We clean settling tanks, process-water tanks and sludge pits for industrial customers, and crews still climb in with shovels and suction hoses. We want a tracked, remotely driven tank cleaning robot for our depots, to be worked from our existing supply stations.

1. Volume: 60 a year. Build cost aim: 35,000 euros each, without station and tether.
2. It drives in through a floor-level door 800 mm wide and 750 mm high, or is craned into open tanks. Length up to 1.5 m without the tether; mass up to 450 kg.
3. It gathers settled sludge (density up to 1.2) over at least 450 mm per pass, and washes deposits loose ahead and on both sides.
4. It delivers 20 m³/h, with solids up to 15 mm, through 30 m of 2 inch hose to a skid 5 m above the liquid. After drawing air it must pick up again unaided. Hose connection on the robot: G2 thread.
5. Speed from 4 m/min or less at work to at least 12 m/min in transit, on coated floors that must not be scratched, with 50 mm ground clearance in transit.
6. It survives running its front into a wall with 2.5 kN, and being hauled out by its tether with 4 kN.
7. It works dry or submerged to 20 m, IP68. No flammable atmospheres.
8. The station gives oil at 160 bar and 70 L/min, water at 20 bar and 75 L/min, compressed air, and 24 V DC at up to 190 W.
9. The operator stands outside, sees ahead and behind, and stops everything with one button.
10. Depot fitters must be able to change the pump with hand tools.

The builder is a general machine works with cutting, forming, welding, machining, grinding and painting. It buys castings, forgings, mouldings, heat treatment, hydraulics and electronics from regular suppliers.

The designer's answer:

The door and the station settle most of this. The pump alone wants about 2 kW, and 190 W of electricity covers only valves, lamps and cameras. So every drive is hydraulic, and the station stays outside. That also keeps the robot short and light enough.

At 20 m the sludge presses with 20 × 9.81 × 1.2 = 235 kPa. I design for 3 bar.

**Gathering and pumping in one head**

A hood 600 wide carries a 160 mm auger with opposite hands, which feeds both sides towards a grate in the middle. The flights cover 516 mm. The grate's slots are 15 wide, so nothing thicker reaches the pump.

The pump could sit in the body, with a flexible suction hose, or on the head. In the body its impeller would top out near 385 above the floor; on the head it is at about 296. A centrifugal pump doesn't prime itself, so this height matters. I put it upright on the head, over a short dip pipe whose mouth is 71 above the floor, and shoot a 3.5 mm water jet up that pipe. At 17 bar the jet gives about 21 N; over the pipe's 0.00477 m² that is 4.4 kPa, or 370 mm of sludge, against 225 to lift. From the body it would be 314, which leaves too little.

The impeller is 142 across and turns at 2,850 r/min, for an estimated 25 m at shut-off. At 20 m³/h the hose runs at 2.8 m/s: 5 m of lift and about 7 m of friction, plus fittings, make some 13 m. That is roughly 2 kW at the shaft, or 7 N m, and the 14 cm³ gear motor is rated at 26. Two taper roller bearings carry the shaft. An oil bath keeps its face seal wet when the pump draws air.

**Driving the auger through an 800 mm door**

A motor on the end of the auger would be simplest. But it is 154 long with its end bolts, and the right-hand pipe clamps reach 347 from the middle: 300 + 154 + 347 = 801 mm. So the 125 cm³ orbital motor stands inside the left end plate, above the auger, and drives it by a duplex chain in a flat case. The width is now 702. At the motor's 250 N m peak the chain pulls 250 / 0.0398 = 6.3 kN and breaks at 57.8. The auger is rated at 220 N m.

**Lifting the head**

The pump fills the middle, so one central cylinder has no room. Two 32/20 cylinders stand at the sides. Lifting, they pull on 490 mm² each with a lever of at least 132: 2 × 490 × 14 × 0.132 = 1,810 N m at 140 bar. Head, pump and 15 kg of sludge, about 100 kg taken at the auger's 0.3 m, need 294. The rest, some 4 kN at the lip, breaks the head out of settled sludge. A leak-free seat valve holds the load, and a one-way throttle controls lowering.

The head swings on two 20 mm pins. With both cylinders blocked at 160 bar and the wall impact on a corner of the hood, a pin sees 12.9 + 5.9 = 19 kN, or 151 MPa in bending; quenched and tempered 42CrMo4 yields at 650 or more. The pivot lugs stand ahead of the body's bearers, so that all their holes are reamed in line from the side after welding.

**Tracks on a coated floor**

Steel belts would mark the coating, so I buy rubber ones, 150 wide with steel cords. Each runs over a laser-cut sprocket, three rollers and a cast idler, which a grease tensioner pushes forward. For 2.5 kN of push each sprocket needs 1,250 × 0.115 = 144 N m. The travel drive is rated at 500, and six M10 hold it to a 15.9 mm plate braced to the rear cross tube. One turn takes 288 cm³ and moves 0.72 m, so 1.2 to 6 L/min give 3 to 15 m/min. Wheel seals are 5 bar types with both lips outward, behind a labyrinth; fresh grease pushes dirt out.

**A flat box at 20 metres**

Valves and electronics need a dry body. Sealed at surface pressure, its floor of 580 by 707 would carry 0.3 × 580 × 707 = 123 kN, which means a ribbed pressure hull. Instead a regulator feeds station air and keeps the inside 0.05 bar above the liquid; a check valve lets out the excess. The body can then be folded from 4.76 mm sheet under a gasketed lid.

Inside, five size 6 valves stand on one drilled manifold. Pump 42, auger 7.5, tracks 12 and lift 1.4 L/min add up to 63 of the station's 70. A driver board in its own sealed box switches the coils.

**What 60 a year and 35,000 euros allow**

The cost aim rules out a stainless chassis. Frame, body and hood are S235 and S355, laser-cut, folded or sawn, welded and painted. Stainless is kept for wash-water parts, seal tracks and similar wet or sliding places. At 60 a year moulds and press tools don't pay. Only the volute, impeller and idler are sand-cast, since their shapes would take long to weld or mill. The impeller is 42CrMo4 at 50 HRC against grit, and runs over a replaceable wear plate. Motors, valves, cylinders, bearings, chain and fittings are catalogue parts.

**Hoses, assembly and service**

Oil, water, air, cable and a rope come in one wrapped bundle at the left rear. The rope pulls on a plate welded to the rear wall and under the floor, so no hose carries the drag. Eight oil hoses leave the front slope for the head and its cylinders. The DN50 slurry hose lies in a bow over the lid, which takes up the head's swing.

Chassis, body and head are welded and painted first. Then come wheels, drives and belts, the body with its valves, the head on its pins, the pump, the lid and last the slurry hose. To change the pump, the fitter disconnects its hoses and riser, takes four M6 out of the suction box's floor, then four M8 under the deck, and lifts the pump off whole.

**Check against the brief**

- Cost: not costed; quotes and shop hours must be set against the 35,000 euros before release. Painted plate, few castings and catalogue hydraulics serve it.
- Door and length: met with the head low, at 702 wide, about 650 high and 1,350 long. With the head fully up the slurry hose bows more, and its height is to be tested.
- Craning: to be tested. A sling takes three legs, on two eyes of the lid and one in the tow plate.
- Mass: I budget 350 kg, but a tally of the assemblies comes nearer 395. Either meets 450; to be weighed.
- Gathering width: met, 516 over the flights. The hood is 5 mm narrower than the tracks on each side.
- Washing: nine nozzles on three bars; effect to be tested.
- Delivery, re-priming and solids: the first two are to be tested, and rest on the estimates above. The third is missed as drawn: the slots are 15 wide before painting, so a 15 mm stone sticks, and they must be cut wider. The G2 thread is met, under a camlock adapter that screws off.
- Speed: met, 3 to 15 m/min. Clearance: met, about 65 mm with the head fully up; the lowest point is the jet's hose nut.
- Coated floors: met by the rubber belts, and under the head by a replaceable polyurethane strip, 12 thick, which covers the lip and the end plates' corners. The bare steel lip would scratch a coating if it were set down, as nothing but the operator holds it clear; on the strip it stands 11 mm off the floor. The strip raises the dip pipe's mouth by a third of its thickness, from 67 to 71. Its screws would reach the floor after some 7 mm of wear, so it is changed at 5; how soon that comes is to be tested.
- Wall impact: to be tested. With the head on the floor the front nozzles stand about 25 mm ahead of the auger and the lip, and would take the blow. So the hood's end plates run out into noses, 16 mm ahead of the nozzles. The blow presses one nose with 2,500 / (7.94 × 50) = 6.3 MPa, or with four times that if only its corner touches, which S235 bears easily. With the lip some 95 mm above the floor it strikes first. The pivot pins hold even at the hood's corner, where one takes 2.5 × 380 / 160 = 5.9 kN of the impact; the hood shell, arms and lugs are to be tested.
- Hauling: met at the tow eye for a straight pull, 4,000 / (2 × 14 × 9.53) = 15 MPa against S355's yield of 355. Its welds, the rear wall and a sideways pull are to be tested.
- Submersion to 20 m: to be tested. The body depends on its air supply.
- Station: met for oil, 63 of 70 L/min, and water, 65 of 75. Electricity is missed with everything on: five coils at 30 W and 40 W of lamps and cameras make 190, and the tether loses 8² × 0.14 = 9 more. The driver board must dim the lamps while all five valves work, which isn't provided for yet.
- View and stop: the view is met above the sludge, through which no camera sees. Cameras look ahead and behind. The stop is missed in part. The transmitter's button takes away the oil and the 24 V, but nothing shuts off the wash water: the button must also close a water valve at the station. In the sludge the view is missed: does the buyer accept driving blind there, or want a sonar tried, on what the tether's loss leaves of the lamps' 34 W? Its signal would have to share a pair in the tether, whose 12 contacts are all taken.
- Pump change: met, with spanners and a hoist, and with the robot on stands, as the screws are reached from below. A cylinder hose that bursts or is undone drops a raised head, so on the stands the head must first be let down until the cylinders' pistons stop it; from there it can't fall.

Three weak spots remain. The slurry hose bends to about 175 mm at full lift, three diameters, so a stiffer hose won't fit, and the hose's maker must confirm that radius. Still liquid below the 71 mm mouth stays unless the auger throws it up; if a trial in thin sludge shows that it doesn't, the suction box and its mouth must come lower. And with the idler drawn back the belt has 53 mm of slack for the 45 that fitting takes.

Open points, not in the model yet:

- Grate: slots that are still wider than 15 mm after painting.
- Driver board: dimming of the lamps while all five valves work.
- Stop: a water valve at the station, which the button closes.
- Sonar: awaits the buyer's answer, which must come before release.

design.py (build123d, millimetres) builds the pieces and their assembly, and ends with product, the parts list, where each made piece names the folder of its shop programs. Its other words: bodies: what moves as one, the first standing still; joins: how the copies of a body hold; joints: a tree, each at 0 in the pose drawn; loops: pins that close a linkage; couples: gears, screws, belts and cables; cables: drawn only; order: each copy with the way it comes from, and how far; show: about six seconds of the product at work; yearly: how many are made in a year; spec: the ratings, loads, sizes and flows of such a product; drives: what moves each axis; tools: tool points with their payload. Part 1 of 5:

FILE: design.py
"""Tracked tank cleaning robot: a hydraulic crawler with a lifting head that carries an auger and a slurry pump.

x runs to the rear, y to the robot's right. Pieces of the head are drawn about the lift axis, with the pump upright.
"""

import math

from build123d import *
from build123d.topology import SkipClean


# ---------------------------------------------------------------- stock and standard sizes
T2, T3, T5, T6, T8, T10, T13, T16, T19 = 2.66, 3.04, 4.76, 6.35, 7.94, 9.53, 12.7, 15.88, 19.05  # plate gauges
EDGE_BREAK = 0.5  # on cut edges that a hand meets
GASKET, GASKET_SET = 2, 1.6  # rubber sheet, free and squeezed
G14, G38, G12, G212 = 13.2, 16.7, 21, 75.2  # pipe threads G1/4, G3/8, G1/2 and G2 1/2, ISO 228
PITCH = {3: 0.5, 4: 0.7, 5: 0.8, 6: 1, 8: 1.25, 10: 1.5, 12: 1.75, 16: 2, G14: 1.337, G38: 1.337, G12: 1.814, G212: 2.309}
CLEAR = {3: 3.4, 4: 4.5, 5: 5.5, 6: 6.6, 8: 9, 10: 11, 12: 13, 16: 17}  # clearance holes
CAP_HEAD = {4: (7, 3), 5: (8.5, 4), 6: (10, 5), 8: (13, 6), 10: (16, 8)}  # ISO 4762: head, key
SUNK_KEY = {6: 4, 8: 5}  # ISO 10642
HEXAGON = {6: (10, 4, 5.2), 8: (13, 5.3, 6.8), 10: (16, 6.4, 8.4), 12: (18, 7.5, 10.8), 16: (24, 10, 14.8)}  # across flats, bolt head, nut
SUNK_HEAD = 2.24  # ISO 10642 head, in diameters
GLAND, GLAND_PITCH, GLAND_H, LEAD_D = 12, 1.5, 19, 6  # cable gland M12 x 1.5 and its cable
PANEL_THREAD, PANEL_NOSE, PANEL_TAIL, MATE, MATE_DEPTH, CABLE_PLUG_L = 16, 10, 9, 12, 9, 46.5  # M12 connector, IEC 61076-2, in a panel thread M16 x 1.5
BEARING_BORE, BEARING_D, BEARING_W = 20, 47, 14  # ball bearing 6204
TAPER_W, CUP_W, CUP_RACE, CUP_SHOULDER = 15.25, 12, (36.4, 42), 43  # taper roller bearing 30204, with the bore and outside of a 6204
NIPPLE, NIPPLE_SCREWED, NIPPLE_FLATS, NIPPLE_TAP, GREASE_WAY = 6, 5.5, 7, 7.5, 4  # grease nipple M6, DIN 71412 A
SEAL_BORE, SEAL_W, SEAL_LIP, SEAL_TIGHT = 30, 7, 0.8, 0.1  # shaft seal 30 x 47 x 7; how far its lips and its rubber rim press
# A port adapter (ISO 8434-1, light series) has a stud with a soft seal, a hexagon and a 24 degree cone; the hose end's swivel nut screws on the cone.
SMALL = dict(bore=8, thread=G38, screwed=12, spot=23, flats=22, hexagon=9, cone=16, pitch=1.5, nose=20, nut=19, nut_end=26, pipe=12, ferrule=21, crimp=30, hose=16)
THIN = dict(SMALL, bore=6, pipe=10, ferrule=17, crimp=26, hose=13)  # a DN6 tail on the same nut
LARGE = dict(bore=12, thread=G12, screwed=14, spot=28, flats=27, hexagon=10, cone=22, pitch=1.5, nose=22, nut=27, nut_end=29, pipe=15, ferrule=25, crimp=34, hose=20)
MAIN = dict(bore=19, thread=G12, screwed=14, spot=33, flats=32, hexagon=12, cone=30, pitch=2, nose=26, nut=36, nut_end=34, pipe=22, ferrule=34, crimp=42, hose=28)
ELBOW, SHORT_ELBOW, LONG_ELBOW, HALF_ELBOW = (46, 90), (39, 90), (80, 90), (38, 45)  # bent hose ends: height of the corner, angle
ELBOW_R, ELBOW_ARM = 12, 20
COLLAR_PLUG = (12, 22, 3)  # screw plug G3/8, DIN 908: thread's length, collar's diameter and height
PORT_DEPTH, SPOT_DEPTH = 15, 1  # each port is spot-faced for its seal

# ---------------------------------------------------------------- tracks
TRACK_Y = 230
BELT_W, BELT_LINKS, BELT_T, TREAD_H, GUIDE_H, GUIDE_GAP = 150, 36, 20, 15, 20, 26  # rubber track 150 x 60 x 36
BELT_EDGE, CORD_DEPTH = 7, 8.6  # the edges' radius; from the belt's inner face to its steel cords
WHEEL_R, ROLLER_R = 106, 70
IDLER, SPROCKET = (-360, 150), (358, 156)
ROLLER_X, ROLLER_Z = (-180, -15, 130), ROLLER_R + BELT_T + TREAD_H
SPROCKET_TEETH, TOOTH_H, TOOTH_ROOT, TOOTH_TIP = 12, 17, 22, 11
HUB_D, HUB_END, DRIVE_D, DRIVE_END, DRIVE_PCD, SPROCKET_PCD = 102, 70, 100, -202, 128, 134
DRIVE_PORTS, DRIVE_PORT_R = (-185, -152), 44
FRAME_W, FRAME_TOP, FRAME_FOOT, FRAME_BEND = 144, 228, 86, 8
FRAME_FRONT, FRAME_WEB, FRAME_SEAM, FRAME_REAR = -436, -412, 38, 218
FRAME_IN = FRAME_W - 2 * T6
WINDOW, WINDOW_SIZE = (-53, 173), (64, 40)
IDLER_SLOT, IDLER_SLOT_END = 90, -240  # the guide horns of the belt, 54 wide, run through it; the fork arms stay under its edges
SEAT_Z, WHEEL_HUB, IDLER_RIM, ROLLER_W, ROLLER_WAIST = 18, 45, 22, 110, (40, 31)
SHIELD_D, SHIELD_T, SHIELD_GAP, SHIELD_ROOT = 55, 3, 0.5, 1.2  # a collar on each sleeve stands in a recess of the hub, as a labyrinth ahead of the seal
SHIELD_Z = WHEEL_HUB - SHIELD_T
AXLE_TAP, AXLE_WASHER = 22, (24, 13, 2.5)
SLEEVE_RING = (23.2, 2, 5, 2.65)  # the O-ring in each wheel sleeve: groove's floor, cord, groove's height and width
FORK_IN, FORK_FRONT, FORK_REAR, FORK_FOOT, FORK_HEEL, FORK_RISE = 95, -392, -230, 128, 178, (-296, -256)  # its heel passes over the front roller
RAIL, RAIL_X = (125, 16, 10), -400  # the idler's hub and its collars pass between the rails
TENSION_Z, TENSION_WALL_X, TENSION_BOSS = 183, -24, 20
TENSIONER_D, TENSIONER_L, PLUNGER_D, PLUNGER_L = 40, 166, 25, 124  # its grease nipple looks out of the window
TENSIONER_STROKE, PLUNGER_BACK = 50, 40  # the idler goes back to let the belt off; 10 forward, the treads still clear the lowered hood

# ---------------------------------------------------------------- chassis
CROSS, CROSS_WALL, CROSS_X, CROSS_Z, CROSS_VENT = 80, 5, (-170, 100), 175, 6
CROSS_L = 2 * TRACK_Y - FRAME_W
CROSS_TOP = CROSS_Z + CROSS / 2
BEARER, BEARER_L, BEARER_Y = (50, 100, 6), 590, 140  # angle 100 x 50 x 6
BEARER_HOLES, BEARER_HOLE_IN = (-275, -40, 40, 275), 28  # the front feet stand under the wall that carries the cylinders; the others stiffen the floor
PAD, FOOT_PAD = 30, 40
DRIVE_ROOT, GUSSET, GUSSET_TOE, GUSSET_Z = CROSS_X[1] + CROSS / 2, (140, 90), 12, 165
PIVOT, PIVOT_D, PIVOT_LUG_R, ARM_Y, ARM_GAP = (-325, 292), 20, 26, 80, 19  # the axis passes ahead of the bearers, for the reamer; each arm has 1.5 a side
PIVOT_LUG_SEAT = (70, 20)  # each lug lies on the cross tube's top and down its front
BUSH_D, BUSH_L = 23, 15
PIN_PLAY = 0.2

# ---------------------------------------------------------------- body
BODY_FRONT, BODY_REAR, BODY_W, BODY_BEND = -300, 412, 580, 6
BODY_Z, SHOULDER_Z, TOP_Z, HIP_RUN = CROSS_TOP + BEARER[1] + T13, 453, 510, 118
FLOOR_Z = BODY_Z + T5
HIP = math.atan2(TOP_Z - SHOULDER_Z, HIP_RUN)
HIP_SETBACK = (BODY_BEND + T5) * math.tan(math.pi / 4 - HIP / 2)  # from the shoulder's corner to the end of its bend
HIP_L = HIP_RUN / math.cos(HIP) - HIP_SETBACK
HIP_IN = HIP_SETBACK * math.cos(HIP) + T5 * math.sin(HIP)  # the slope's inner face starts this far inside the wall
FIT_UP = 0.15  # gap between plates that are welded edge to edge
RIM_IN = HIP_RUN + T5 * math.sin(HIP) + FIT_UP
LID_FRONT, LID_REAR, LID_W, LID_EDGE, LID_LAP, LID_ROWS = -176, 404, 330, 14, 29, (9, 6)
LID_TAP = 7.7  # blind, so that no screw hole passes the gasket
LID_TOP = TOP_Z + GASKET_SET + T6
EYE, EYE_AT = (52, 42, 24), (-153, 142)  # lifting eye: wide, high, hole
PORT_BAR, PORT_BAR_X, PORT_PITCH, PORT_SPLAY = (72, 284, 35), -232, 36, 30
PORT_TILT = 6  # so that a socket spanner clears the slope outside and the rim inside
PORT_TURNS, FLOOR_TURN = (0, 0, -10, -15, 35, 25, 0, 0), 8  # the hose ends inside are swung toward their valves
FLOOR_BAR, FLOOR_BAR_X, FLOOR_PORTS = (40, 150, 28), -140, (-54, -20, 20, 54)
TETHER_BLOCK, TETHER_AT, TETHER_PORTS, TETHER_LEAD, PURGE_Y = (32, 190, 50), (-156, 372), (-70, -18), 30, 74
DRAIN_BLOCK, DRAIN_AT = (28, 40, 30), (398, -40)
PURGE_D, PURGE_L = 40, 46  # the purge regulator
TETHER_D, WRAP_D, WRAP_PITCH = 66, 7, 32  # the bundle of hoses, and its spiral wrap
PLUG_D, PLUG_L, PLUG_STUD, PLUG_SPOT, PLUG_SLEEVE = 21, 24, 12, 28, (28, 58)  # the tether's bulkhead socket and its plug
WATER_BLOCK, WATER_AT, WATER_PORTS, WATER_WAY = (92, 40, 40), (-140, 422), (32, 66), 12
TOW_EYE, TOW_R, TOW_OUT, TOW_WAIST, TOW_TOE = 24, 26, 28, 20, 110  # eyes for the tether's rope and for the third leg of a sling
TOW_Z = (BODY_Z, TOP_Z - TOW_R)
LAMP_POST, LAMP_POST_X, LAMP_Y, LAMP_Z, LAMP_POST_TOP, LAMP_WAY = 32, -250, 214, 496, 514, 16
LAMP_D, LAMP_BODY, LAMP_L, LAMP_STUD, LAMP_STUD_PITCH, LAMP_TAP = 88, 62, 50, 20, 1.5, 20
LAMP_STUD_L, LAMP_OFF, LAMP_NUT = 22, 10, (27, 8)  # the lamp stands off its post, so that it is turned level and then locked by a nut
LAMP_NECK, LAMP_POCKET, LAMP_CORD = (17.8, -14.5, -9), (22, 3.2), 2.5  # an O-ring lies between the stud's plain neck and a pocket of the post
VENT_PIPE, VENT_PIPE_AT, VENT_PIPE_TOP = (21, 3), (-246, 264), 484
REAR_BRACKET_W, REAR_BRACKET_Y, REAR_BRACKET_TOP, REAR_BRACKET_END, REAR_BRACKET_BEND = 100, 174, 560, 552, 4
CAMERA, CAMERA_AT, CAMERA_BOLT = (80, 93.6, 72), (556, 514), (528, 530)
REAR_GLAND = (REAR_BRACKET_Y, 470)
HOSE_PLATE, HOSE_PLATE_Y, HOSE_PLATE_FOOT, HOSE_Z, HOSE_D, HOSE_THREAD = (88, 156), 79, 470, 575, 56, 59.6
HOSE_BORE, HOSE_RIBS, HOSE_RIB_D, HOSE_RIB_H = 50, 12, 12, 1.5  # DN50, with the braid's lengthwise ribs
REMOTE_AT, REMOTE_TURN = (42, 22), 15

# ---------------------------------------------------------------- valves and electrics
MANIFOLD, MANIFOLD_X, VALVE_PITCH = (90, 266, 88), 148, 47
MANIFOLD_BOLTS = [(x, y) for x in (-35, 6) for y in (-124, 124)]  # the rear ones pass between the galleries
VALVE_Y = [VALVE_PITCH * k for k in range(-2, 3)]  # lift, auger, left track, right track, pump
VALVE_SIZES = (THIN, SMALL, SMALL, SMALL, LARGE)
VALVE_BOLTS = [(-21.5, -15.5), (-21.5, 15.5), (19, -16.25), (19, 16.25)]  # ISO 4401-03 mounting face: P lies toward -y, T toward +y
VALVE_PT, VALVE_AB, OIL_WAY = 10.4, 8.8, 7
SLANT_WAY, SLANT_SPOT = 6.3, 2.5  # the slanted ways to the galleries start from a spot face this deep, square to the drill and as wide as the port
WORK_Z = (58, 20)  # the upper row lies 32 under the coils, for a spanner
GALLERIES, GALLERY_D = ((-13, 39), (25, 27)), 14  # x and z of the pressure and the return gallery
THROTTLE = (22, 26)  # a valve in the place of a port adapter: across flats, and how much longer it is
VALVE_BODY, VALVE_BOX = (66, 45, 42), (28, 44, 28)
EBOX, EBOX_AT, EBOX_WALL, EBOX_FLOOR, EBOX_CORNER, EBOX_BOLTS = (120, 190, 60), (312, 30), 12, 12, 7, (60, 110)
BOARD, BOARD_CORNER, BOARD_HOLES, STANDOFF = (88, 158, 1.6), 4, (78, 148), 12
VALVE_PLUGS = [(-33, 28 * k) for k in range(-2, 3)]
OTHER_PLUGS = [(33, 24 * k - 60) for k in range(6)]  # tether's signals, rear camera, left lamp, front camera, rear lamp, leak probe
POWER_PLUG = (3, -66)
BOX_PLUGS = [*VALVE_PLUGS, *OTHER_PLUGS, POWER_PLUG]
PROBE_AT = (222, 105)

# ---------------------------------------------------------------- spray bars
BAR_D, BAR_WALL, BAR_L, NOZZLE_AT = 22, 3.5, 594, (42, 284, 526)
NOZZLE_THREAD, NOZZLE_PITCH, NOZZLE_D, NOZZLE_L, NOZZLE_DROP = 10, 1, 15, 24, 55
NOZZLE_SOCKET_H, NOZZLE_HOLE = 10, 13
CLAMP, CLAMP_PITCH, CLAMP_COVER, CLAMP_GAP = (67, 30, 18.5), 36, 5, 1  # twin pipe clamp 22, DIN 3015-3
FLANK_BAR_X, FLANK_BAR_Z, FLANK_CLAMPS = -262, 376, {-1: (-80, 295), 1: (-165, 215)}
FLANK_BAR_Y = BODY_W / 2 + T10 + CLAMP[2]
HOOD_BAR_Y, HOOD_CLAMP_X, HOOD_CLAMP_Y = 290, -355, 205
BALL_VALVE_L, BALL_Z = 34, 12

# ---------------------------------------------------------------- head
TILT = 7
HOOD_W, HOOD_AT, HOOD_R, HOOD_WRAP, HOOD_LIP, HOOD_BROW = 600, (-313, -148), 113, 172, 86, 44
HOOD_IN = HOOD_W - 2 * T8
HOOD_NOSE = (60, 50)  # each end plate runs out ahead of the nozzles, to meet a wall first: length, height
LIP_STRIP, LIP_STRIP_BACK, LIP_STRIP_SEAT, LIP_STRIP_POCKET = (40, HOOD_W, 12), 4, 7, 14.5  # it keeps the steel lip off the floor; its screws' heads lie 5 deep
GRATE_SLOTS, GRATE_SLOT, GRATE_PITCH = 6, 15, 25
GRATE_W, GRATE_ARC, GRATE_RIM, GRATE_TIE = 190, (-54, 24), 7, 6  # in degrees: the slots, the rim at each end and the tie across their middle
GRATE_SCREW_ARCS, GRATE_TAP = (-34, -8, 18), 11  # its screws pass the shell into the arms
TOWER = [(-199, 108), (-211, 120), (-327, 120), (-347, 98)]
AUGER_AT, AUGER_D, CORE_D, CORE_WALL, CORE_L = (-299, -151), 160, 50, 5, 472
FLIGHT_T = T5
FLIGHT_PITCH, FLIGHT_START, FLIGHT_HALVES, AUGER_PHASE = 118, 22, 4, 70
FLIGHT_GAP = 0.18  # root gap of the butt welds between half turns
STUB_D, STUB_START, STUB_ENDS, BOSS_L, BOSS_SPIGOT = 25, 205, (304, 345), 24, 30
CENTRE_HOLE = (2, 3.5)  # radius, depth
CROSS_PIN, CROSS_PIN_Y, CROSS_PIN_TURN = 8, 220, 150  # between the flight's turns, at the stub's inner end, where the chain hardly bends it
FLANGE_D, FLANGE_SPIGOT, FLANGE_PCD, FLANGE_T, FLANGE_GRUB = 115, 70, 90, 13, 25.5  # round flange bearing UCFC205
CHAIN_PITCH, CHAIN_LINKS, CHAIN_TEETH, CHAIN_Z = 19.05, 34, 13, 25  # roller chain 12B-2: 57.8 kN against a pull of 6.3 at stall
CHAIN_ROLLER, CHAIN_INSIDE, CHAIN_ROWS, CHAIN_PLATE, CHAIN_PIN = 12.07, 11.68, 19.46, (16.1, 3.9), (5.72, 42.2)  # ISO 606
CHAIN_C = (CHAIN_LINKS - CHAIN_TEETH) * CHAIN_PITCH / 2
CHAIN_R = CHAIN_PITCH / 2 / math.sin(math.pi / CHAIN_TEETH)
KEY, KEY_Z, KEY_DEEP = (8, 7, 40), 21, 4  # DIN 6885 A
MOTOR_SHAFT_L, MOTOR_KEY_L, MOTOR_KEY_Z = 56, 32, 38  # from the motor's face
CASE_LEAN, CASE_R, CASE_FLANGE_R, CASE_SCREW_R, CASE_DEEP = 6.5, 57, 71, 64, 46
CASE_SCREWS = [(CHAIN_C + CASE_SCREW_R, 0), *((CHAIN_C * k / 4, side * CASE_SCREW_R) for k in range(5) for side in (-1, 1)),
               *((-CASE_SCREW_R * math.cos(k * math.pi / 4), CASE_SCREW_R * math.sin(k * math.pi / 4)) for k in (-1, 0, 1))]
ADAPTER, ADAPTER_BOLTS, ADAPTER_SLIDE, ADAPTER_SHIFT = 130, 94, 8, 2  # the motor slides 2 down and 6 up
MOTOR_SPIGOT, MOTOR_PCD, MOTOR_FLANGE, MOTOR_D, MOTOR_L, MOTOR_PORTS = 82.55, 106.4, 14, 84, 148, (-126, -94)  # SAE A flange
MOTOR_PAD, MOTOR_BOSS = (5, 40, 62), (1, 28)  # the raised pad of its ports, and a boss round each
MOTOR_PLUG, MOTOR_PLUG_AT = (18, 6, 6), (16, -126)  # the plugs over its relief valves: diameter, height, key
CYL_Y, CYL_TOP, CYL_FOOT, CYL_PIN, CYL_LUG_R = 236, (-383, 424), (-247, -34), 16, 20
CYL_EYE, CYL_GAP = 20, 24  # the lugs are welded on a spacer; the eyes float 2 a side on their sleeves
CYL_BORE, CYL_ROD, CYL_TUBE, CYL_STROKE, CYL_PORT_Z, CYL_BOLT = 32, 20, 42, 60, 31, 12
CYL_NECK, CYL_BASE, CYL_PISTON, CYL_GLAND, CYL_BARE = 20, 14, 26, 53, 12  # along it: pin to shoulder, base, piston, gland, and the rod that stays out
BODY_LUG_R = CYL_NECK - 2  # the barrel's shoulder swings clear of the lugs' noses
CYL_FLOOR = CYL_NECK + CYL_BASE
CYL_PORTS = (CYL_FLOOR + 4, CYL_FLOOR + CYL_PISTON + CYL_STROKE)
CYL_NOSE = CYL_PORTS[1] + CYL_GLAND
CYL_CLOSED = CYL_NOSE + CYL_BARE + CYL_NECK  # the stroke and 145
CYL_LUG_Z, HOOD_LUG_ARC = (348, 442), (32, 84)
BANJO_TURNS, BANJO_Z, BANJO_L = (70, 40), 6, 50
DECK_Z, DECK_R, SUMP_Z, SUMP_REAR, SUMP_SLOPE = -47, 140, -244, -50, 24
SUMP_FLOOR, SUMP_FLOOR_X, SUMP_SCREW_PITCH = 180, -162, 110
DIP_D, DIP_WALL, DIP_GAP, DIP_PILOT = 88.9, 5.5, 26, 3  # 3 inch pipe; with the lip's strip on the floor its mouth is 71 above it
JET_BLOCK, JET_NOSE, JET_WAY, JET_D, JET_NOTCH = (110, 25, 25), 15, 10, 3.5, (28, 33)  # the priming jet under that mouth
ARM_BOSS, ARM_NECK = 28, (-7, 44)  # each arm rises behind the deck to its bush

# ---------------------------------------------------------------- pump; heights count from the deck
PUMP_X = -135
VOLUTE_R, VOLUTE_STEP, VOLUTE_H, VOLUTE_WALL, VOLUTE_FLOOR, VOLUTE_ROOF, DRAFT = 114, 6, 76, 8, 12, 14, 1.5
OUTLET_D, OUTLET_Y, OUTLET_TOP, OUTLET_BORE, OUTLET_SEAT, OUTLET_SEAT_L = 76, 112, 137, 54, 62, 20  # 3 inch outlet
CAST_STOCK = 2.5
OUTLET_X, VOLUTE_END = OUTLET_D / 2 + 1 - VOLUTE_R, 36
INLET_D, PUMP_OPENING, LINER_D, LINER_PCD = 76, 146, 144, 112
FOOT_PCD, FOOT_GASKET, FOOT_PILOT = 124, 170, (89.6, 4.5)  # the pump is screwed down from below, and lifts off whole
NECK_FLANGE, NECK_FLANGE_T, NECK_PCD, NECK_D, NECK_FLATS, NECK_TOP, NECK_SPIGOT = 180, 13, 162, 78, 66, 155.4, 10
NECK_RING, SHAFT_RING = (141.2, 3, 69, 4), (16.8, 2, 70, 2.65)  # O-rings: groove's floor, cord, groove's height and width
LEAD_IN, VOLUTE_LEAD, SLEEVE_LEAD, LEAD_ROUND = 20, 2.5, 1.5, 2  # their lead-ins, ISO 3601-2: angle, lengths, and the radius into the bore
PUMP_SEAT_Z, PUMP_SPACER, SEAL_ROOM, SEAL_ROOM_Z, NECK_WAY = 105, 9, 44, 83, 34
OIL_ROOM, OIL_SEAL, OIL_SEAL_Z = (62, 84.5, 6), (25, 40), 93  # an oil bath (diameter, floor, height) wets the face seal; a lip seal shuts it off from the bearings
SLEEVE_NOSE, SLEEVE_NOSE_L = 22.5, 3  # the lead-in for that seal's lip, DIN 3760
OIL_PLUG, OIL_PLUG_PITCH, OIL_PLUG_L, OIL_PLUG_TURN = 8, 1, 8, 60
GREASE_Z, GREASE_TURN, RELIEF_Z, RELIEF_GROOVE = 102.5, -45, 146, (50, 4)  # grease goes in under the bearings and leaves above them
IMPELLER_D, IMPELLER_Z, SHROUD, IMPELLER_HUB, VANES, VANE_T = 142, 21, (53, 61), (46, 35, 63), 4, 8
BACK_VANES, BACK_VANE_R, BACK_VANE_T, BACK_VANE_TOP = 8, (40, 68), 6, 65  # they run 1 under the neck and take 0.9 of the 1.4 kN of thrust away
PUMP_KEY, PUMP_KEY_Z, PUMP_KEY_DEEP, SHAFT_END, SHAFT_HEAD, TANG = (6, 6, 20), 49, 3.5, 10, 10, (8, 9)
PUMP_MOTOR, PUMP_MOTOR_H, PUMP_MOTOR_BOLTS, PUMP_MOTOR_PORTS, PUMP_MOTOR_SUNK = 66, 101, 46, 19, 6
PUMP_MOTOR_SPIGOT = 4  # it bottoms on the bearings' spacer; the gasket takes up the rest
PUMP_END_TURN = -90  # its two hoses leave to the left
DRAIN_Z, DRAIN_TURN, DRAIN_BOSS = 74, 30, (20, 4)  # the case drain on its rear face
POST, POST_R, BAIL_D, BAIL_Z, BAIL_R, BAIL_LEG = (24, 84), 72, 14, 158, 55, 28
SOCKET_D, SOCKET_L, PIPE_SCREWED, RISER_TOP, RISER_BEND, RISER_FACE = 84, 52, 20, 307, 46, 58


# ---------------------------------------------------------------- helpers
def polar(r, degrees, centre=(0, 0)):
    return (centre[0] + r * math.cos(math.radians(degrees)), centre[1] + r * math.sin(math.radians(degrees)))


def ring(pcd, count, start=0, centre=(0, 0)):
    return [polar(pcd / 2, start + 360 * k / count, centre) for k in range(count)]


def corners(x, y, centre=(0, 0)):
    return [(centre[0] + i * x / 2, centre[1] + j * y / 2) for i in (-1, 1) for j in (-1, 1)]


def aim(point, z, x=None):
    """A place at point whose z axis runs along z."""
    return Plane(origin=point, x_dir=x, z_dir=z).location if x else Plane(origin=point, z_dir=z).location


def spot(place, *point):
    return (place * Pos(*point)).position


def heading(place, *way):
    return spot(place, *way) - place.position


def half_section(points):
    """The outline (r, z) of a turned piece, to be revolved about z."""
    with BuildSketch(Plane.XZ) as section:
        Polygon(*points, align=None)
    return section.sketch


def both_ends(half):
    """The outline of a turned piece that is alike at both ends, from its upper half."""
    return [*half, *((r, -z) for r, z in reversed(half))]


def tube_profile(outside, inside, length, edge=0.3):
    return [(inside / 2, 0), (outside / 2 - edge, 0), (outside / 2, edge), (outside / 2, length - edge), (outside / 2 - edge, length), (inside / 2, length)]


def ring_groove(seal, mouth):
    """The section of an O-ring's groove, from its floor to the diameter mouth."""
    floor, _, z, width = seal
    inner, outer = sorted((floor / 2, mouth / 2))
    return half_section([(inner, z), (outer, z), (outer, z + width), (inner, z + width)])


def flare(length):
    """How much wider a side an O-ring's lead-in is at its mouth."""
    return length * math.tan(math.radians(LEAD_IN))


def circles_at(part, d, *heights):
    """The round edges of this diameter at these heights."""
    return part.edges().filter_by(GeomType.CIRCLE).filter_by(lambda edge: abs(2 * edge.radius - d) < 0.01 and any(abs(edge.arc_center.Z - z) < 0.01 for z in heights))


def rim_of(part, way):
    """The outline of the face that lies furthest along way."""
    return part.faces().sort_by(Axis((0, 0, 0), way))[-1].outer_wire().edges()


def broken_plate(blank):
    """A plate across y, with the edges of both its faces broken."""
    with BuildPart() as plate:
        add(blank)
        for side in SIDES:
            chamfer(rim_of(plate, side * Y), EDGE_BREAK)
    return plate.part


def bent_section(plane, points, t, radius):
    """The section of a bent sheet whose outside runs anticlockwise through points."""
    ways = [(Vector(b) - Vector(a)).normalized() for a, b in zip(points, points[1:])]
    lefts = [Vector(-way.Y, way.X) for way in ways]
    inner = [Vector(p) + (a + b) * (t / (1 + a.dot(b))) for p, a, b in zip(points, [lefts[0], *lefts], [*lefts, lefts[-1]])]
    with BuildSketch(plane) as section:
        with BuildLine():
            FilletPolyline(*points, radius=radius + t)
            FilletPolyline(*inner, radius=radius)
            Line(points[0], inner[0])
            Line(points[-1], inner[-1])
        make_face()
    return section.sketch


def touch(point, centre, r, side):
    """Where a straight edge from point runs into a circle; side 1 has the circle on its left."""
    dx, dy = point[0] - centre[0], point[1] - centre[1]
    return polar(r, math.degrees(math.atan2(dy, dx) + side * math.acos(r / math.hypot(dx, dy))), centre)


def lug_outline(first, last, centre, r, *between):
    """A plate on Plane.XZ that runs anticlockwise from first round a boss at centre to last, and back through between."""
    a, b = touch(first, centre, r, 1), touch(last, centre, r, -1)
    start, end = (math.degrees(math.atan2(p[1] - centre[1], p[0] - centre[0])) for p in (a, b))
    with BuildSketch(Plane.XZ) as outline:
        with BuildLine():
            Polyline(b, last, *between, first, a)
            CenterArc(centre, r, start, (end - start) % 360)
        make_face()
    return outline.sketch


def bores(holes, ahead=0):
    """Blind holes (mouth, direction, diameter, depth), as solids to take away; on a slanted or round face they start ahead of the mouth."""
    return [Solid.make_cylinder(d / 2, depth + ahead, Plane(origin=Vector(mouth) - Vector(way) * ahead, z_dir=way)) for mouth, way, d, depth in holes]


def drill_points(holes):
    """The cones that a twist drill leaves at the ends of such holes."""
    return [Solid.make_cone(d / 2, 0, 0.3 * d, Plane(origin=Vector(mouth) + Vector(way) * depth, z_dir=way)) for mouth, way, d, depth in holes]


UP, DOWN = (Align.CENTER, Align.CENTER, Align.MIN), (Align.CENTER, Align.CENTER, Align.MAX)
X, Y, Z = Vector(1, 0, 0), Vector(0, 1, 0), Vector(0, 0, 1)
SIDES = (-1, 1)  # left, right


# ================================================================ chassis and tracks
def frame_section(x):
    half = FRAME_W / 2
    return bent_section(Plane.YZ.offset(x), [(half, FRAME_FOOT), (half, FRAME_TOP), (-half, FRAME_TOP), (-half, FRAME_FOOT)], T6, FRAME_BEND)


FRAME_KNEE = FRAME_TOP - FRAME_BEND - T6


def frame_sheet():
    """The front channel as it is cut and folded."""
    with BuildPart() as frame:
        extrude(frame_section(FRAME_FRONT), amount=FRAME_SEAM - FRAME_FRONT, dir=X)
        with BuildSketch(Plane.XZ):  # the nose is cut back above and below
            Polygon((FRAME_FRONT, FRAME_KNEE - 10), (FRAME_WEB, FRAME_KNEE), (FRAME_WEB, FRAME_TOP), (FRAME_FRONT, FRAME_TOP), align=None)
            Polygon((FRAME_FRONT, FRAME_FOOT), (FRAME_FRONT + 48, FRAME_FOOT), (FRAME_FRONT, FRAME_FOOT + 32), align=None)
            with Locations(WINDOW):
                RectangleRounded(*WINDOW_SIZE, 5)
            with Locations(*((x, ROLLER_Z) for x in ROLLER_X[:2])):
                Circle(CLEAR[12] / 2)
        extrude(amount=FRAME_W, both=True, mode=Mode.SUBTRACT)
        with BuildSketch(Plane.XY.offset(FRAME_TOP)):  # room for the idler
            with Locations((FRAME_FRONT, 0)):
                RectangleRounded(2 * (IDLER_SLOT_END - FRAME_FRONT), IDLER_SLOT, 6)
        extrude(amount=-T6, mode=Mode.SUBTRACT)
    return frame.part


def make_track_frame_front():
    with BuildPart() as frame:
        add(frame_sheet())
        for side in SIDES:  # the foot, nose and window of each flank
            flank = frame.faces().sort_by(Axis((0, 0, 0), side * Y))[-1]
            chamfer(flank.edges().filter_by(lambda edge: edge.center().X < FRAME_SEAM - 1 and edge.center().Z < FRAME_KNEE - 10), EDGE_BREAK)
    return frame.part


def make_track_frame_rear():
    with BuildPart() as frame:
        extrude(frame_section(FRAME_SEAM), amount=FRAME_REAR - FRAME_SEAM, dir=X)
        with BuildSketch(Plane.XZ):
            with Locations((ROLLER_X[2], ROLLER_Z)):
                Circle(CLEAR[12] / 2)
        extrude(amount=FRAME_W, both=True, mode=Mode.SUBTRACT)
    return frame.part


def make_frame_end():
    with BuildPart() as plate:
        with BuildSketch(Plane.YZ):
            with Locations((0, (FRAME_TOP + FRAME_FOOT) / 2)):
                RectangleRounded(FRAME_W, FRAME_TOP - FRAME_FOOT, 4)
        extrude(amount=T8)
    return plate.part


def make_tension_wall():
    top, half, sill = FRAME_TOP - T6, FRAME_IN / 2 - FIT_UP, WINDOW[1] + WINDOW_SIZE[1] / 2 + 2
    with BuildPart() as wall:
        with BuildSketch(Plane.YZ) as outline:  # it hangs clear of the window and between the roller's flanges
            Polygon((0, TENSION_Z - TENSION_BOSS), (TENSION_BOSS, TENSION_Z - TENSION_BOSS), (ROLLER_WAIST[1] - 3, FORK_HEEL), (half, sill), (half, top), (0, top), align=None)
            mirror(about=Plane.YZ)
            chamfer(outline.vertices().group_by(Axis.Y)[-1].filter_by(lambda corner: abs(corner.X) > 1), FRAME_BEND + 1)
            with Locations((0, TENSION_Z)):
                Circle(CLEAR[16] / 2, mode=Mode.SUBTRACT)
        extrude(amount=T16)
    return wall.part


def make_fork_rail():
    with BuildPart() as rail:
        Box(*RAIL, align=(Align.MIN, Align.CENTER, Align.MAX))
    return rail.part


def drive_sheet():
    """The drive plate as it is cut."""
    root = DRIVE_ROOT + FIT_UP
    with BuildPart() as plate:
        extrude(lug_outline((root, ROLLER_Z + 18), (root, FRAME_TOP - 22), SPROCKET, 88), amount=T16 / 2, both=True)
        with BuildSketch(Plane.XZ):
            with Locations(SPROCKET):
                Circle(DRIVE_D / 2 + 0.3)
            with Locations(*ring(DRIVE_PCD, 6, 30, SPROCKET)):
                Circle(CLEAR[10] / 2)
        extrude(amount=T16, both=True, mode=Mode.SUBTRACT)
    return plate.part


def make_drive_plate():
    return broken_plate(drive_sheet())


def make_drive_gusset():  # it braces the drive plate against the rear cross tube
    length, width = GUSSET
    with BuildPart() as gusset:
        with BuildSketch():
            Polygon((0, 0), (length, 0), (length, GUSSET_TOE), (GUSSET_TOE, width), (0, width), align=None)
        extrude(amount=T8 / 2, both=True)
    return gusset.part


def make_cross_tube():
    with BuildPart() as tube:
        with BuildSketch(Plane.XZ):
            RectangleRounded(CROSS, CROSS, 2 * CROSS_WALL)
            RectangleRounded(CROSS - 2 * CROSS_WALL, CROSS - 2 * CROSS_WALL, CROSS_WALL, mode=Mode.SUBTRACT)
        extrude(amount=CROSS_L / 2, both=True)
        Cylinder(CROSS_VENT / 2, CROSS / 2, align=DOWN, mode=Mode.SUBTRACT)
    return tube.part


def make_bearer():
    w, h, wall = BEARER
    with BuildPart() as bearer:
        with BuildSketch(Plane.YZ):
            Polygon((0, 0), (w, 0), (w, wall), (wall, wall), (wall, h), (0, h), align=None)
        extrude(amount=BEARER_L / 2, both=True)
        with Locations(*((x, BEARER_HOLE_IN) for x in BEARER_HOLES)):
            Hole(CLEAR[10] / 2, wall)
    return bearer.part


PIVOT_GRUB_TAP = ((PIVOT[0] - PIVOT_LUG_R, 0, PIVOT[1]), X, 6, PIVOT_LUG_R - PIVOT_D / 2 + 1)  # a set screw keeps the pin from turning


def make_pivot_lug():
    front = CROSS_X[0] - CROSS / 2
    rear, low = front + PIVOT_LUG_SEAT[0], CROSS_TOP - PIVOT_LUG_SEAT[1]
    with BuildPart() as lug:
        extrude(lug_outline((rear, CROSS_TOP + 14), (front, low), PIVOT, PIVOT_LUG_R, (front, CROSS_TOP), (rear, CROSS_TOP)), amount=T13 / 2, both=True)
        with BuildSketch(Plane.XZ):
            with Locations(PIVOT):
                Circle(PIVOT_D / 2)
        extrude(amount=T13, both=True, mode=Mode.SUBTRACT)
        add(bores([PIVOT_GRUB_TAP]), mode=Mode.SUBTRACT)
    return lug.part


def make_fork_arm():
    top = FRAME_TOP - T6 - 1  # play for the welded rails
    with BuildPart() as arm:
        with BuildSketch(Plane.XZ) as outline:
            Polygon((FORK_FRONT, FORK_FOOT), (FORK_RISE[0], FORK_FOOT), (FORK_RISE[1], FORK_HEEL), (FORK_REAR, FORK_HEEL), (FORK_REAR, top), (FORK_FRONT, top), align=None)
            fillet(outline.vertices(), 4)
            with Locations(IDLER):
                Circle(CLEAR[12] / 2, mode=Mode.SUBTRACT)
        extrude(amount=T10 / 2, both=True)
    return arm.part


def make_fork_bridge():
    with BuildPart() as bridge:
        with BuildSketch():
            with Locations((0, FORK_HEEL - TENSION_Z)):
                Rectangle(FORK_IN, FRAME_TOP - FORK_HEEL - 12, align=(Align.CENTER, Align.MIN))
            RectangleRounded(2 * ROLLER_WAIST[1] - 10, 2 * TENSION_BOSS, 6)
        extrude(amount=T16)
        Hole(16 / 2)
    return bridge.part


def make_tensioner_plunger():
    with BuildPart() as plunger:
        add(bores([((0, 0, 0), Z, 16, T16), ((0, 0, T16), Z, PLUNGER_D, PLUNGER_L)]))
    return plunger.part


def make_tensioner_barrel():
    nipple, room = WINDOW[0] - TENSION_WALL_X, TENSION_WALL_X - (FORK_REAR - 4) - PLUNGER_L - PLUNGER_BACK
    with BuildPart() as barrel:
        add(bores([((0, 0, 0), -Z, TENSIONER_D, TENSIONER_L), ((0, 0, 0), Z, 16, T16 + 18), ((0, 0, nipple), X, 6.5, 50)]))
        with BuildSketch(Plane.YZ):  # the fill and bleed valve
            with Locations((0, nipple)):
                RegularPolygon(17 / 2, 6, major_radius=False)
        extrude(amount=38)
        add(bores([((0, 0, -room), -Z, PLUNGER_D + 0.1, TENSIONER_L)]), mode=Mode.SUBTRACT)
    return barrel.part


WHEEL_SEAT = (BEARING_D - 0.02) / 2  # 47 N7: the outer rings turn, so they are pressed in
WHEEL_BORE = [*((SHIELD_D / 2 + SHIELD_GAP, z) for z in (WHEEL_HUB, SHIELD_Z)), (WHEEL_SEAT + 0.6, SHIELD_Z), (WHEEL_SEAT, SHIELD_Z - 1), (WHEEL_SEAT, SEAT_Z), (20, SEAT_Z)]
ROLLER_OUTSIDE = [ROLLER_WAIST, (ROLLER_R, ROLLER_WAIST[1]), (ROLLER_R, ROLLER_W / 2 - 2), (ROLLER_R - 2, ROLLER_W / 2)]
ROLLER_BORE = [(ROLLER_R - 12, ROLLER_W / 2), (ROLLER_R - 18, WHEEL_HUB), *WHEEL_BORE]
IDLER_RIM_FACE = [(WHEEL_R, IDLER_RIM / 2 - 1), (WHEEL_R - 1, IDLER_RIM / 2)]
IDLER_WEB = [(WHEEL_R - 14, IDLER_RIM / 2), (WHEEL_R - 20, 6), (44, 6), (38, 12), (35, WHEEL_HUB)]
ROLLER_GREASE = ((ROLLER_WAIST[0], 0, 0), -X, GREASE_WAY, 22)  # from a nipple to the room between the bearings
IDLER_GREASE = ((41, 0, 9), -(X + Z).normalized(), GREASE_WAY, 33)


def nipple_tap(way):
    return *way[:2], NIPPLE, NIPPLE_TAP


def make_roller():
    with BuildPart() as roller:
        revolve(half_section(both_ends(ROLLER_OUTSIDE + ROLLER_BORE)), axis=Axis.Z)
        add(bores([ROLLER_GREASE, nipple_tap(ROLLER_GREASE)], ahead=1), mode=Mode.SUBTRACT)
    return roller.part


def make_idler():
    with BuildPart() as idler:
        revolve(half_section(both_ends(IDLER_RIM_FACE + IDLER_WEB + WHEEL_BORE)), axis=Axis.Z)
        add(bores([IDLER_GREASE, nipple_tap(IDLER_GREASE)], ahead=1), mode=Mode.SUBTRACT)
    return idler.part


def axle_end(width):
    """One half of the axle of a wheel that stands between walls this far apart."""
    end, r = width / 2 - 0.5, BEARING_BORE / 2
    return [(13, SEAT_Z), (r, SEAT_Z), (r, end - 1), (r - 0.6, end), (0, end)]


def axle(width):
    end = axle_end(width)[-1][1]
    with BuildPart() as shaft:
        revolve(half_section(both_ends(axle_end(width))), axis=Axis.Z)
        add(bores([((0, 0, s * end), -s * Z, 12, AXLE_TAP) for s in SIDES]), mode=Mode.SUBTRACT)
    return shaft.part


def make_roller_axle():
    return axle(FRAME_IN)


def make_idler_axle():
    return axle(FORK_IN)


def sleeve_profile(width):
    """The sleeve that clamps a wheel's bearing, with the hardened and ground track of its seal, and the collar that shields it."""
    foot, r, bore = SEAT_Z + BEARING_W, SEAL_BORE / 2, BEARING_BORE / 2 + 0.05
    length, collar = width / 2 - foot, SHIELD_Z + SHIELD_GAP - foot
    return [(bore, 0), (13, 0), (r, 2), (r, collar), (SHIELD_D / 2, collar), (SHIELD_D / 2, collar + SHIELD_T), (r, collar + SHIELD_T), (r, length - 0.5), (r - 0.5, length), (bore, length)]


def wheel_sleeve(width):
    with BuildPart() as sleeve:
        revolve(half_section(sleeve_profile(width)), axis=Axis.Z)
        flanks = sleeve.faces().filter_by(Plane.XY).sort_by(SortBy.AREA)[-2:]
        fillet([flank.inner_wires()[0].edge() for flank in flanks], SHIELD_ROOT)
        revolve(ring_groove(SLEEVE_RING, BEARING_BORE), axis=Axis.Z, mode=Mode.SUBTRACT)
    return sleeve.part


def make_roller_sleeve():
    return wheel_sleeve(FRAME_IN)


def make_idler_sleeve():
    return wheel_sleeve(FORK_IN)


def make_track_sprocket():
    with BuildPart() as sprocket:
        with BuildSketch(mode=Mode.PRIVATE) as tooth:
            Polygon((WHEEL_R - 1, -TOOTH_ROOT / 2), (WHEEL_R + TOOTH_H, -TOOTH_TIP / 2), (WHEEL_R + TOOTH_H, TOOTH_TIP / 2), (WHEEL_R - 1, TOOTH_ROOT / 2), align=None)
            fillet(tooth.vertices().group_by(Axis.X)[-1], 4)
        with BuildSketch():
            Circle(WHEEL_R)
            with PolarLocations(0, SPROCKET_TEETH):
                add(tooth.sketch)
            Circle(HUB_D / 2 + 0.3, mode=Mode.SUBTRACT)
            with Locations(*ring(SPROCKET_PCD, 6)):
                Circle(CLEAR[10] / 2, mode=Mode.SUBTRACT)
        extrude(amount=T19 / 2, both=True)
    return sprocket.part


BELT_WHEELS = [(SPROCKET, WHEEL_R), (IDLER, WHEEL_R), ((ROLLER_X[0], ROLLER_Z), ROLLER_R), ((ROLLER_X[-1], ROLLER_Z), ROLLER_R)]


def belt_line(depth):
    """The loop that runs anticlockwise round the wheels, depth outside the belt's inner face, from the sprocket's rear."""
    pairs = zip(BELT_WHEELS, BELT_WHEELS[1:] + BELT_WHEELS[:1])
    leaves = [math.degrees(math.atan2(b[1] - a[1], b[0] - a[0]) - math.acos((ra - rb) / math.dist(a, b))) % 360 for (a, ra), (b, rb) in pairs]
    wraps = zip(BELT_WHEELS + BELT_WHEELS[:1], [0, *leaves], [*leaves, 360])
    arcs = [Edge.make_three_point_arc(*(polar(r + depth, a, centre) for a in (start, (start + end) / 2, end))) for (centre, r), start, end in wraps]
    runs = [Edge.make_line(a @ 1, b @ 0) for a, b in zip(arcs, arcs[1:])]
    return [edge for pair in zip(arcs, runs) for edge in pair] + arcs[-1:]


def belt_station(line, link):
    """A place on the belt's inner face: x along the belt, y across it, z outward."""
    s = link / BELT_LINKS * sum(edge.length for edge in line)
    for edge in line:
        if s <= edge.length:
            break
        s -= edge.length
    point, way = edge @ (s / edge.length), edge % (s / edge.length)
    return aim((point.X, 0, point.Y), (way.Y, 0, -way.X), (way.X, 0, way.Y)) * Pos(0, 0, -CORD_DEPTH)


def make_track_belt():
    line, edge = belt_line(CORD_DEPTH), BELT_W / 2
    with BuildPart(mode=Mode.PRIVATE) as tread:  # one slanted block, from the middle to the edge
        for z, half, inner, outer in ((BELT_T - 3, 20, 16, edge - 2), (BELT_T + TREAD_H, 12, 20, edge - 14)):
            with BuildSketch(Plane.XY.offset(z)):
                Polygon((-half + 8, inner), (half + 8, inner), (half - 3, 44), (half - 3, outer), (-half - 3, outer), (-half - 3, 44), align=None)
        loft(ruled=True)
    with BuildPart(mode=Mode.PRIVATE) as guides:
        for side in SIDES:
            with BuildSketch(Plane.XZ.offset(side * (GUIDE_GAP / 2 + 7))):
                Polygon((-7, -GUIDE_H), (7, -GUIDE_H), (16, 3), (-16, 3), align=None)
            extrude(amount=7, both=True)
    with BuildPart() as belt:
        with BuildSketch(Plane.XZ):
            add(Face(Wire(belt_line(BELT_T)), [Wire(belt_line(0))]))
        extrude(amount=edge, both=True)
        fillet(belt.edges().group_by(Axis.Y)[0] + belt.edges().group_by(Axis.Y)[-1], BELT_EDGE)
        with Locations(*(belt_station(line, k) * Pos(0, 0, BELT_T / 2) for k in range(BELT_LINKS))):
            Box(TOOTH_ROOT + 6, GUIDE_GAP - 2, BELT_T + 6, mode=Mode.SUBTRACT)  # the sprocket's teeth go in here
        with Locations(*(belt_station(line, k + 0.5) for k in range(BELT_LINKS))):
            add(guides.part)
        with Locations(*(belt_station(line, k / 2 + 0.25) * Rot(0, 0, 180 * k) for k in range(2 * BELT_LINKS))):
            add(tread.part)
        split(bisect_by=Plane.XY)  # the treads lie flat on the floor
    return belt.part


DRIVE_FACE, HUB_FACE = -FRAME_W / 2, -T19 / 2
DRIVE_TAPS = [((x, y, DRIVE_FACE), Z, 10, 16) for x, y in ring(DRIVE_PCD, 6, 30)] + [((0, DRIVE_PORT_R, z), -Y, G38, PORT_DEPTH) for z in DRIVE_PORTS]
HUB_TAPS = [((x, y, HUB_FACE), -Z, 10, 14) for x, y in ring(SPROCKET_PCD, 6)]


def make_travel_drive_case():
    r = DRIVE_D / 2
    with BuildPart() as case:
        revolve(half_section([(0, DRIVE_END), (r - 4, DRIVE_END), (r, DRIVE_END + 4), (r, DRIVE_FACE), (75, DRIVE_FACE), (75, DRIVE_FACE + 16), (56, DRIVE_FACE + 16), (56, -36), (30, -36), (30, 30), (0, 30)]), axis=Axis.Z)
        with Locations((0, DRIVE_PORT_R, DRIVE_END)):  # the flat for the ports
            Box(DRIVE_D, 10, 70, align=(Align.CENTER, Align.MIN, Align.MIN), mode=Mode.SUBTRACT)
        add(bores(DRIVE_TAPS), mode=Mode.SUBTRACT)
    return case.part

def make_travel_drive_hub():
    r = HUB_D / 2
    with BuildPart() as hub:
        revolve(half_section([(30.05, -35.8), (56, -35.8), (56, HUB_FACE - 14), (78, HUB_FACE - 14), (78, HUB_FACE), (r, HUB_FACE), (r, HUB_END - 3), (r - 2, HUB_END - 1), (r - 5, HUB_END - 1), (r - 5, HUB_END - 4), (r - 7, HUB_END - 4), (r - 7, HUB_END), (0, HUB_END), (0, 30.2), (30.05, 30.2)]), axis=Axis.Z)
        add(bores(HUB_TAPS), mode=Mode.SUBTRACT)
        with BuildSketch(Plane.XY.offset(HUB_END)):  # oil plugs
            with Locations(*ring(56, 2, 70)):
                Circle(8)
                Circle(6.5, mode=Mode.SUBTRACT)
                RegularPolygon(3, 6, major_radius=False)
        extrude(amount=-3, mode=Mode.SUBTRACT)
    return hub.part


# ================================================================ body
BODY_OUTLINE = [(side * y, z) for side in SIDES for y, z in [(BODY_W / 2 - HIP_RUN, TOP_Z), (BODY_W / 2, SHOULDER_Z), (BODY_W / 2, BODY_Z)][::-side]]


def slope(wall, out):
    """The outer face of the slope above a wall that faces out: its origin is where the bend ends, y runs uphill."""
    uphill = -out * math.cos(HIP) + Z * math.sin(HIP)
    normal = out * math.sin(HIP) + Z * math.cos(HIP)
    return Plane(origin=out * wall + Z * SHOULDER_Z + uphill * HIP_SETBACK, x_dir=uphill.cross(normal), z_dir=normal)


def uphill(inside):
    """How far up a slope its outer face lies this far inside the wall."""
    return inside / math.cos(HIP) - HIP_SETBACK


def slope_z(inside):
    return SHOULDER_Z + inside * math.tan(HIP)


PORT_BAR_Z = slope_z(PORT_BAR_X - BODY_FRONT) - T5 / 2 / math.cos(HIP)


def make_body_tub():
    hip = [(BODY_FRONT, 0), (BODY_FRONT + HIP_IN + FIT_UP, 0), (BODY_FRONT + RIM_IN, HIP_L), (BODY_FRONT, HIP_L)]
    with BuildPart() as tub:
        extrude(bent_section(Plane.YZ.offset(BODY_FRONT + T5), BODY_OUTLINE, T5, BODY_BEND), amount=BODY_REAR - BODY_FRONT - T5, dir=X)
        for side in SIDES:
            with BuildSketch(slope(BODY_W / 2, side * Y)):
                Polygon(*((-side * x, v) for x, v in hip[::-side]), align=None)
                if side > 0:
                    with Locations((-VENT_PIPE_AT[0], uphill(BODY_W / 2 - VENT_PIPE_AT[1]))):
                        Circle(VENT_PIPE[0] / 2 - VENT_PIPE[1])
            extrude(amount=-T5, mode=Mode.SUBTRACT)
        with Locations((FLOOR_BAR_X, 0, BODY_Z)):
            Box(FLOOR_BAR[0] + 2 * FIT_UP, FLOOR_BAR[1] + 2 * FIT_UP, 2 * T5, mode=Mode.SUBTRACT)
    return tub.part


FRONT_GLANDS = [slope(-BODY_FRONT, -X).location * Pos(-side * LAMP_Y, uphill(LAMP_POST_X - BODY_FRONT), -T5) * Rot(180, 0, 0) for side in SIDES]  # inside, under the lamps' posts
FRONT_TAPS = [(at.position, heading(at, 0, 0, -1), GLAND, T5) for at in FRONT_GLANDS]


def front_sheet():
    """The body's front as it is cut and folded."""
    section = [(BODY_FRONT + HIP_RUN, TOP_Z), (BODY_FRONT, SHOULDER_Z), (BODY_FRONT, BODY_Z)]
    foot, top, knee = BODY_W / 2 - HIP_IN - FIT_UP, BODY_W / 2 - RIM_IN, SHOULDER_Z - HIP_SETBACK
    face = slope(-BODY_FRONT, -X)
    middle, lean = face.to_local_coords(Vector(PORT_BAR_X, 0, PORT_BAR_Z)).Y, HIP + math.radians(PORT_TILT)
    with BuildPart() as front:
        extrude(bent_section(Plane.XZ, section, T5, BODY_BEND), amount=foot, both=True)
        with BuildSketch(Plane.YZ.offset(BODY_FRONT)) as wall:
            with Locations((0, (BODY_Z + knee) / 2)):
                Rectangle(BODY_W, knee - BODY_Z)
            fillet(wall.vertices().group_by(Axis.Y)[0], BODY_BEND + T5)
        extrude(amount=T5)
        with BuildSketch(face):
            Polygon((foot, 0), (foot, HIP_L), (top, HIP_L), align=None)
            mirror(about=Plane.YZ)
            with Locations((0, middle)):
                Rectangle(PORT_BAR[1] + 2 * FIT_UP, PORT_BAR[2] / math.sin(lean) + T5 / math.tan(lean) + 2 * FIT_UP)
        extrude(amount=-T5, mode=Mode.SUBTRACT)
    return front.part


def make_body_front():
    with BuildPart() as front:
        add(front_sheet())
        chamfer(rim_of(front, -X).filter_by_position(Axis.Z, 0, SHOULDER_Z - HIP_SETBACK - 1), EDGE_BREAK)
        add(bores(FRONT_TAPS), mode=Mode.SUBTRACT)
    return front.part


REAR_GLANDS = [(side * REAR_GLAND[0], REAR_GLAND[1]) for side in SIDES]


def make_body_rear():
    with BuildPart() as rear:
        with BuildSketch(Plane.YZ) as outline:
            Polygon(*BODY_OUTLINE, align=None)
            fillet(outline.vertices().filter_by_position(Axis.Y, 0, SHOULDER_Z + 1), BODY_BEND + T5)
            with Locations(TETHER_AT):
                Rectangle(TETHER_BLOCK[1] + 2 * FIT_UP, TETHER_BLOCK[2] + 2 * FIT_UP, mode=Mode.SUBTRACT)
            with Locations(*REAR_GLANDS):
                Circle(GLAND / 2, mode=Mode.SUBTRACT)
        extrude(amount=T5)
        chamfer(rim_of(rear, X), EDGE_BREAK)
    return rear.part


LID_X, LID_L = (LID_FRONT + LID_REAR) / 2, LID_REAR - LID_FRONT
LID_HOLES = [(LID_FRONT + LID_EDGE + (LID_L - 2 * LID_EDGE) * i / LID_ROWS[0], (LID_W - 2 * LID_EDGE) * (j / LID_ROWS[1] - 0.5))
             for i in range(LID_ROWS[0] + 1) for j in range(LID_ROWS[1] + 1)
             if (i in (0, LID_ROWS[0]) or j in (0, LID_ROWS[1])) and not (i == 0 and j in (0, LID_ROWS[1]))]  # the eyes stand on the front corners
LID_TAPS = [((x, y, T13), -Z, 6, LID_TAP) for x, y in LID_HOLES]


def make_body_rim():
    front = BODY_FRONT + RIM_IN
    with BuildPart() as rim:
        with BuildSketch():
            with Locations(((front + BODY_REAR) / 2, 0)):
                Rectangle(BODY_REAR - front, BODY_W - 2 * RIM_IN)
            with Locations((LID_X, 0)):
                RectangleRounded(LID_L - 2 * LID_LAP, LID_W - 2 * LID_LAP, 10, mode=Mode.SUBTRACT)
        extrude(amount=T13)
        chamfer(rim_of(rim, Z), EDGE_BREAK)
        add(bores(LID_TAPS), mode=Mode.SUBTRACT)
    return rim.part


def make_lid():
    with BuildPart() as lid:
        with BuildSketch():
            with Locations((LID_X, 0)):
                RectangleRounded(LID_L, LID_W, 4)
        extrude(amount=T6)
        chamfer(rim_of(lid, Z), EDGE_BREAK)
        with Locations(*((x, y, T6) for x, y in LID_HOLES)):
            CounterSinkHole(CLEAR[6] / 2, 6 * SUNK_HEAD / 2, counter_sink_angle=90)
    return lid.part


def make_lid_gasket():
    with BuildPart() as gasket:
        with BuildSketch():
            with Locations((LID_X, 0)):
                RectangleRounded(LID_L - 2, LID_W - 2, 4)
                RectangleRounded(LID_L - 2 * LID_LAP, LID_W - 2 * LID_LAP, 10, mode=Mode.SUBTRACT)
            with Locations(*LID_HOLES):
                Circle(7 / 2, mode=Mode.SUBTRACT)
        extrude(amount=GASKET)
    return gasket.part


def make_lifting_eye():
    w, h, hole = EYE
    with BuildPart() as eye:
        with BuildSketch(Plane.XZ) as outline:
            Rectangle(w, h, align=(Align.CENTER, Align.MIN))
            chamfer(outline.vertices().group_by(Axis.Y)[-1], 9)
            with Locations((0, h / 2 + 1)):
                Circle(hole / 2, mode=Mode.SUBTRACT)
        extrude(amount=T6 / 2, both=True)
    return eye.part


def pad(length, width, t, thread):
    with BuildPart() as plate:
        with BuildSketch():
            RectangleRounded(length, width, 3)
            Circle(thread / 2, mode=Mode.SUBTRACT)
        extrude(amount=t)
    return plate.part


def make_body_foot():
    return pad(FOOT_PAD, FOOT_PAD, T13, 10)


def make_floor_pad():
    return pad(PAD, PAD, T13, 8)


def make_clamp_pad():
    return pad(*CLAMP[:2], T10, 8)


def spot_face(mouth, way, d):
    return mouth, way, d, SPOT_DEPTH


PORT_Y = [PORT_PITCH * (k - 3.5) for k in range(8)]  # two each for a cylinder, the auger, the pump and the other cylinder
PORT_SIZES = [THIN, THIN, SMALL, SMALL, LARGE, LARGE, THIN, THIN]
PORT_BAR_TAPS = [((s * PORT_BAR[0] / 2, y, 0), -s * X, size["thread"], PORT_DEPTH + 3) for y, size in zip(PORT_Y, PORT_SIZES) for s in SIDES]
PORT_BAR_SPOTS = [spot_face((s * PORT_BAR[0] / 2, y, 0), -s * X, size["spot"]) for y, size in zip(PORT_Y, PORT_SIZES) for s in SIDES]
PORT_BAR_WAYS = [((-PORT_BAR[0] / 2, y, 0), X, 10, PORT_BAR[0]) for y in PORT_Y]
FLOOR_BAR_TAPS = [((0, y, FLOOR_BAR[2] / 2), -Z, G38, FLOOR_BAR[2]) for y in FLOOR_PORTS]
FLOOR_BAR_SPOTS = [spot_face((0, y, s * FLOOR_BAR[2] / 2), -s * Z, SMALL["spot"]) for y in FLOOR_PORTS for s in SIDES]
DRAIN_TAP = ((DRAIN_BLOCK[0] / 2, 0, 0), -X, G38, DRAIN_BLOCK[0])
DRAIN_SPOTS = [spot_face((s * DRAIN_BLOCK[0] / 2, 0, 0), -s * X, SMALL["spot"]) for s in SIDES]
TETHER_HOLES = [*((y, G12, MAIN["spot"]) for y in TETHER_PORTS), (PURGE_Y, G38, SMALL["spot"]), (TETHER_LEAD, GLAND, PLUG_SPOT)]
TETHER_TAPS = [((TETHER_BLOCK[0] / 2, y, 0), -X, d, TETHER_BLOCK[0]) for y, d, _ in TETHER_HOLES]
TETHER_SPOTS = [*(spot_face((TETHER_BLOCK[0] / 2, y, 0), -X, d) for y, _, d in TETHER_HOLES), *(spot_face((-TETHER_BLOCK[0] / 2, y, 0), X, LARGE["spot"]) for y in TETHER_PORTS)]
WATER_TAPS = [*(((x, s * WATER_BLOCK[1] / 2, 0), -s * Y, G38, PORT_DEPTH) for s in SIDES for x in WATER_PORTS), ((WATER_BLOCK[0], 0, 0), -X, G12, PORT_DEPTH + 1)]
WATER_SPOTS = [spot_face(mouth, way, (MAIN if d == G12 else SMALL)["spot"]) for mouth, way, d, _ in WATER_TAPS]
WATER_WAYS = [((WATER_BLOCK[0], 0, 0), -X, WATER_WAY, WATER_BLOCK[0] - WATER_PORTS[0] + G38 / 2), *((mouth, way, WATER_WAY - 2, WATER_BLOCK[1] / 2) for mouth, way, _, _ in WATER_TAPS[:-1])]


def make_port_bar():
    with BuildPart() as bar:
        Box(*PORT_BAR)
        add(bores(PORT_BAR_TAPS + PORT_BAR_WAYS + PORT_BAR_SPOTS), mode=Mode.SUBTRACT)
    return bar.part


def make_floor_bar():
    with BuildPart() as bar:
        Box(*FLOOR_BAR)
        add(bores(FLOOR_BAR_TAPS + FLOOR_BAR_SPOTS), mode=Mode.SUBTRACT)
    return bar.part


def make_tether_block():
    with BuildPart() as block:
        Box(*TETHER_BLOCK)
        add(bores(TETHER_TAPS + TETHER_SPOTS), mode=Mode.SUBTRACT)
    return block.part


def make_drain_block():  # under the body's rear edge, it joins the pump motor's drain hose to the tether's
    with BuildPart() as block:
        Box(*DRAIN_BLOCK)
        add(bores([DRAIN_TAP, *DRAIN_SPOTS]), mode=Mode.SUBTRACT)
    return block.part


def make_water_block():  # it shares the wash water among the three spray bars and the priming jet
    with BuildPart() as block:
        Box(*WATER_BLOCK, align=(Align.MIN, Align.CENTER, Align.CENTER))
        add(bores(WATER_TAPS + WATER_WAYS + WATER_SPOTS), mode=Mode.SUBTRACT)
        add(drill_points(WATER_WAYS[:1]), mode=Mode.SUBTRACT)
    return block.part
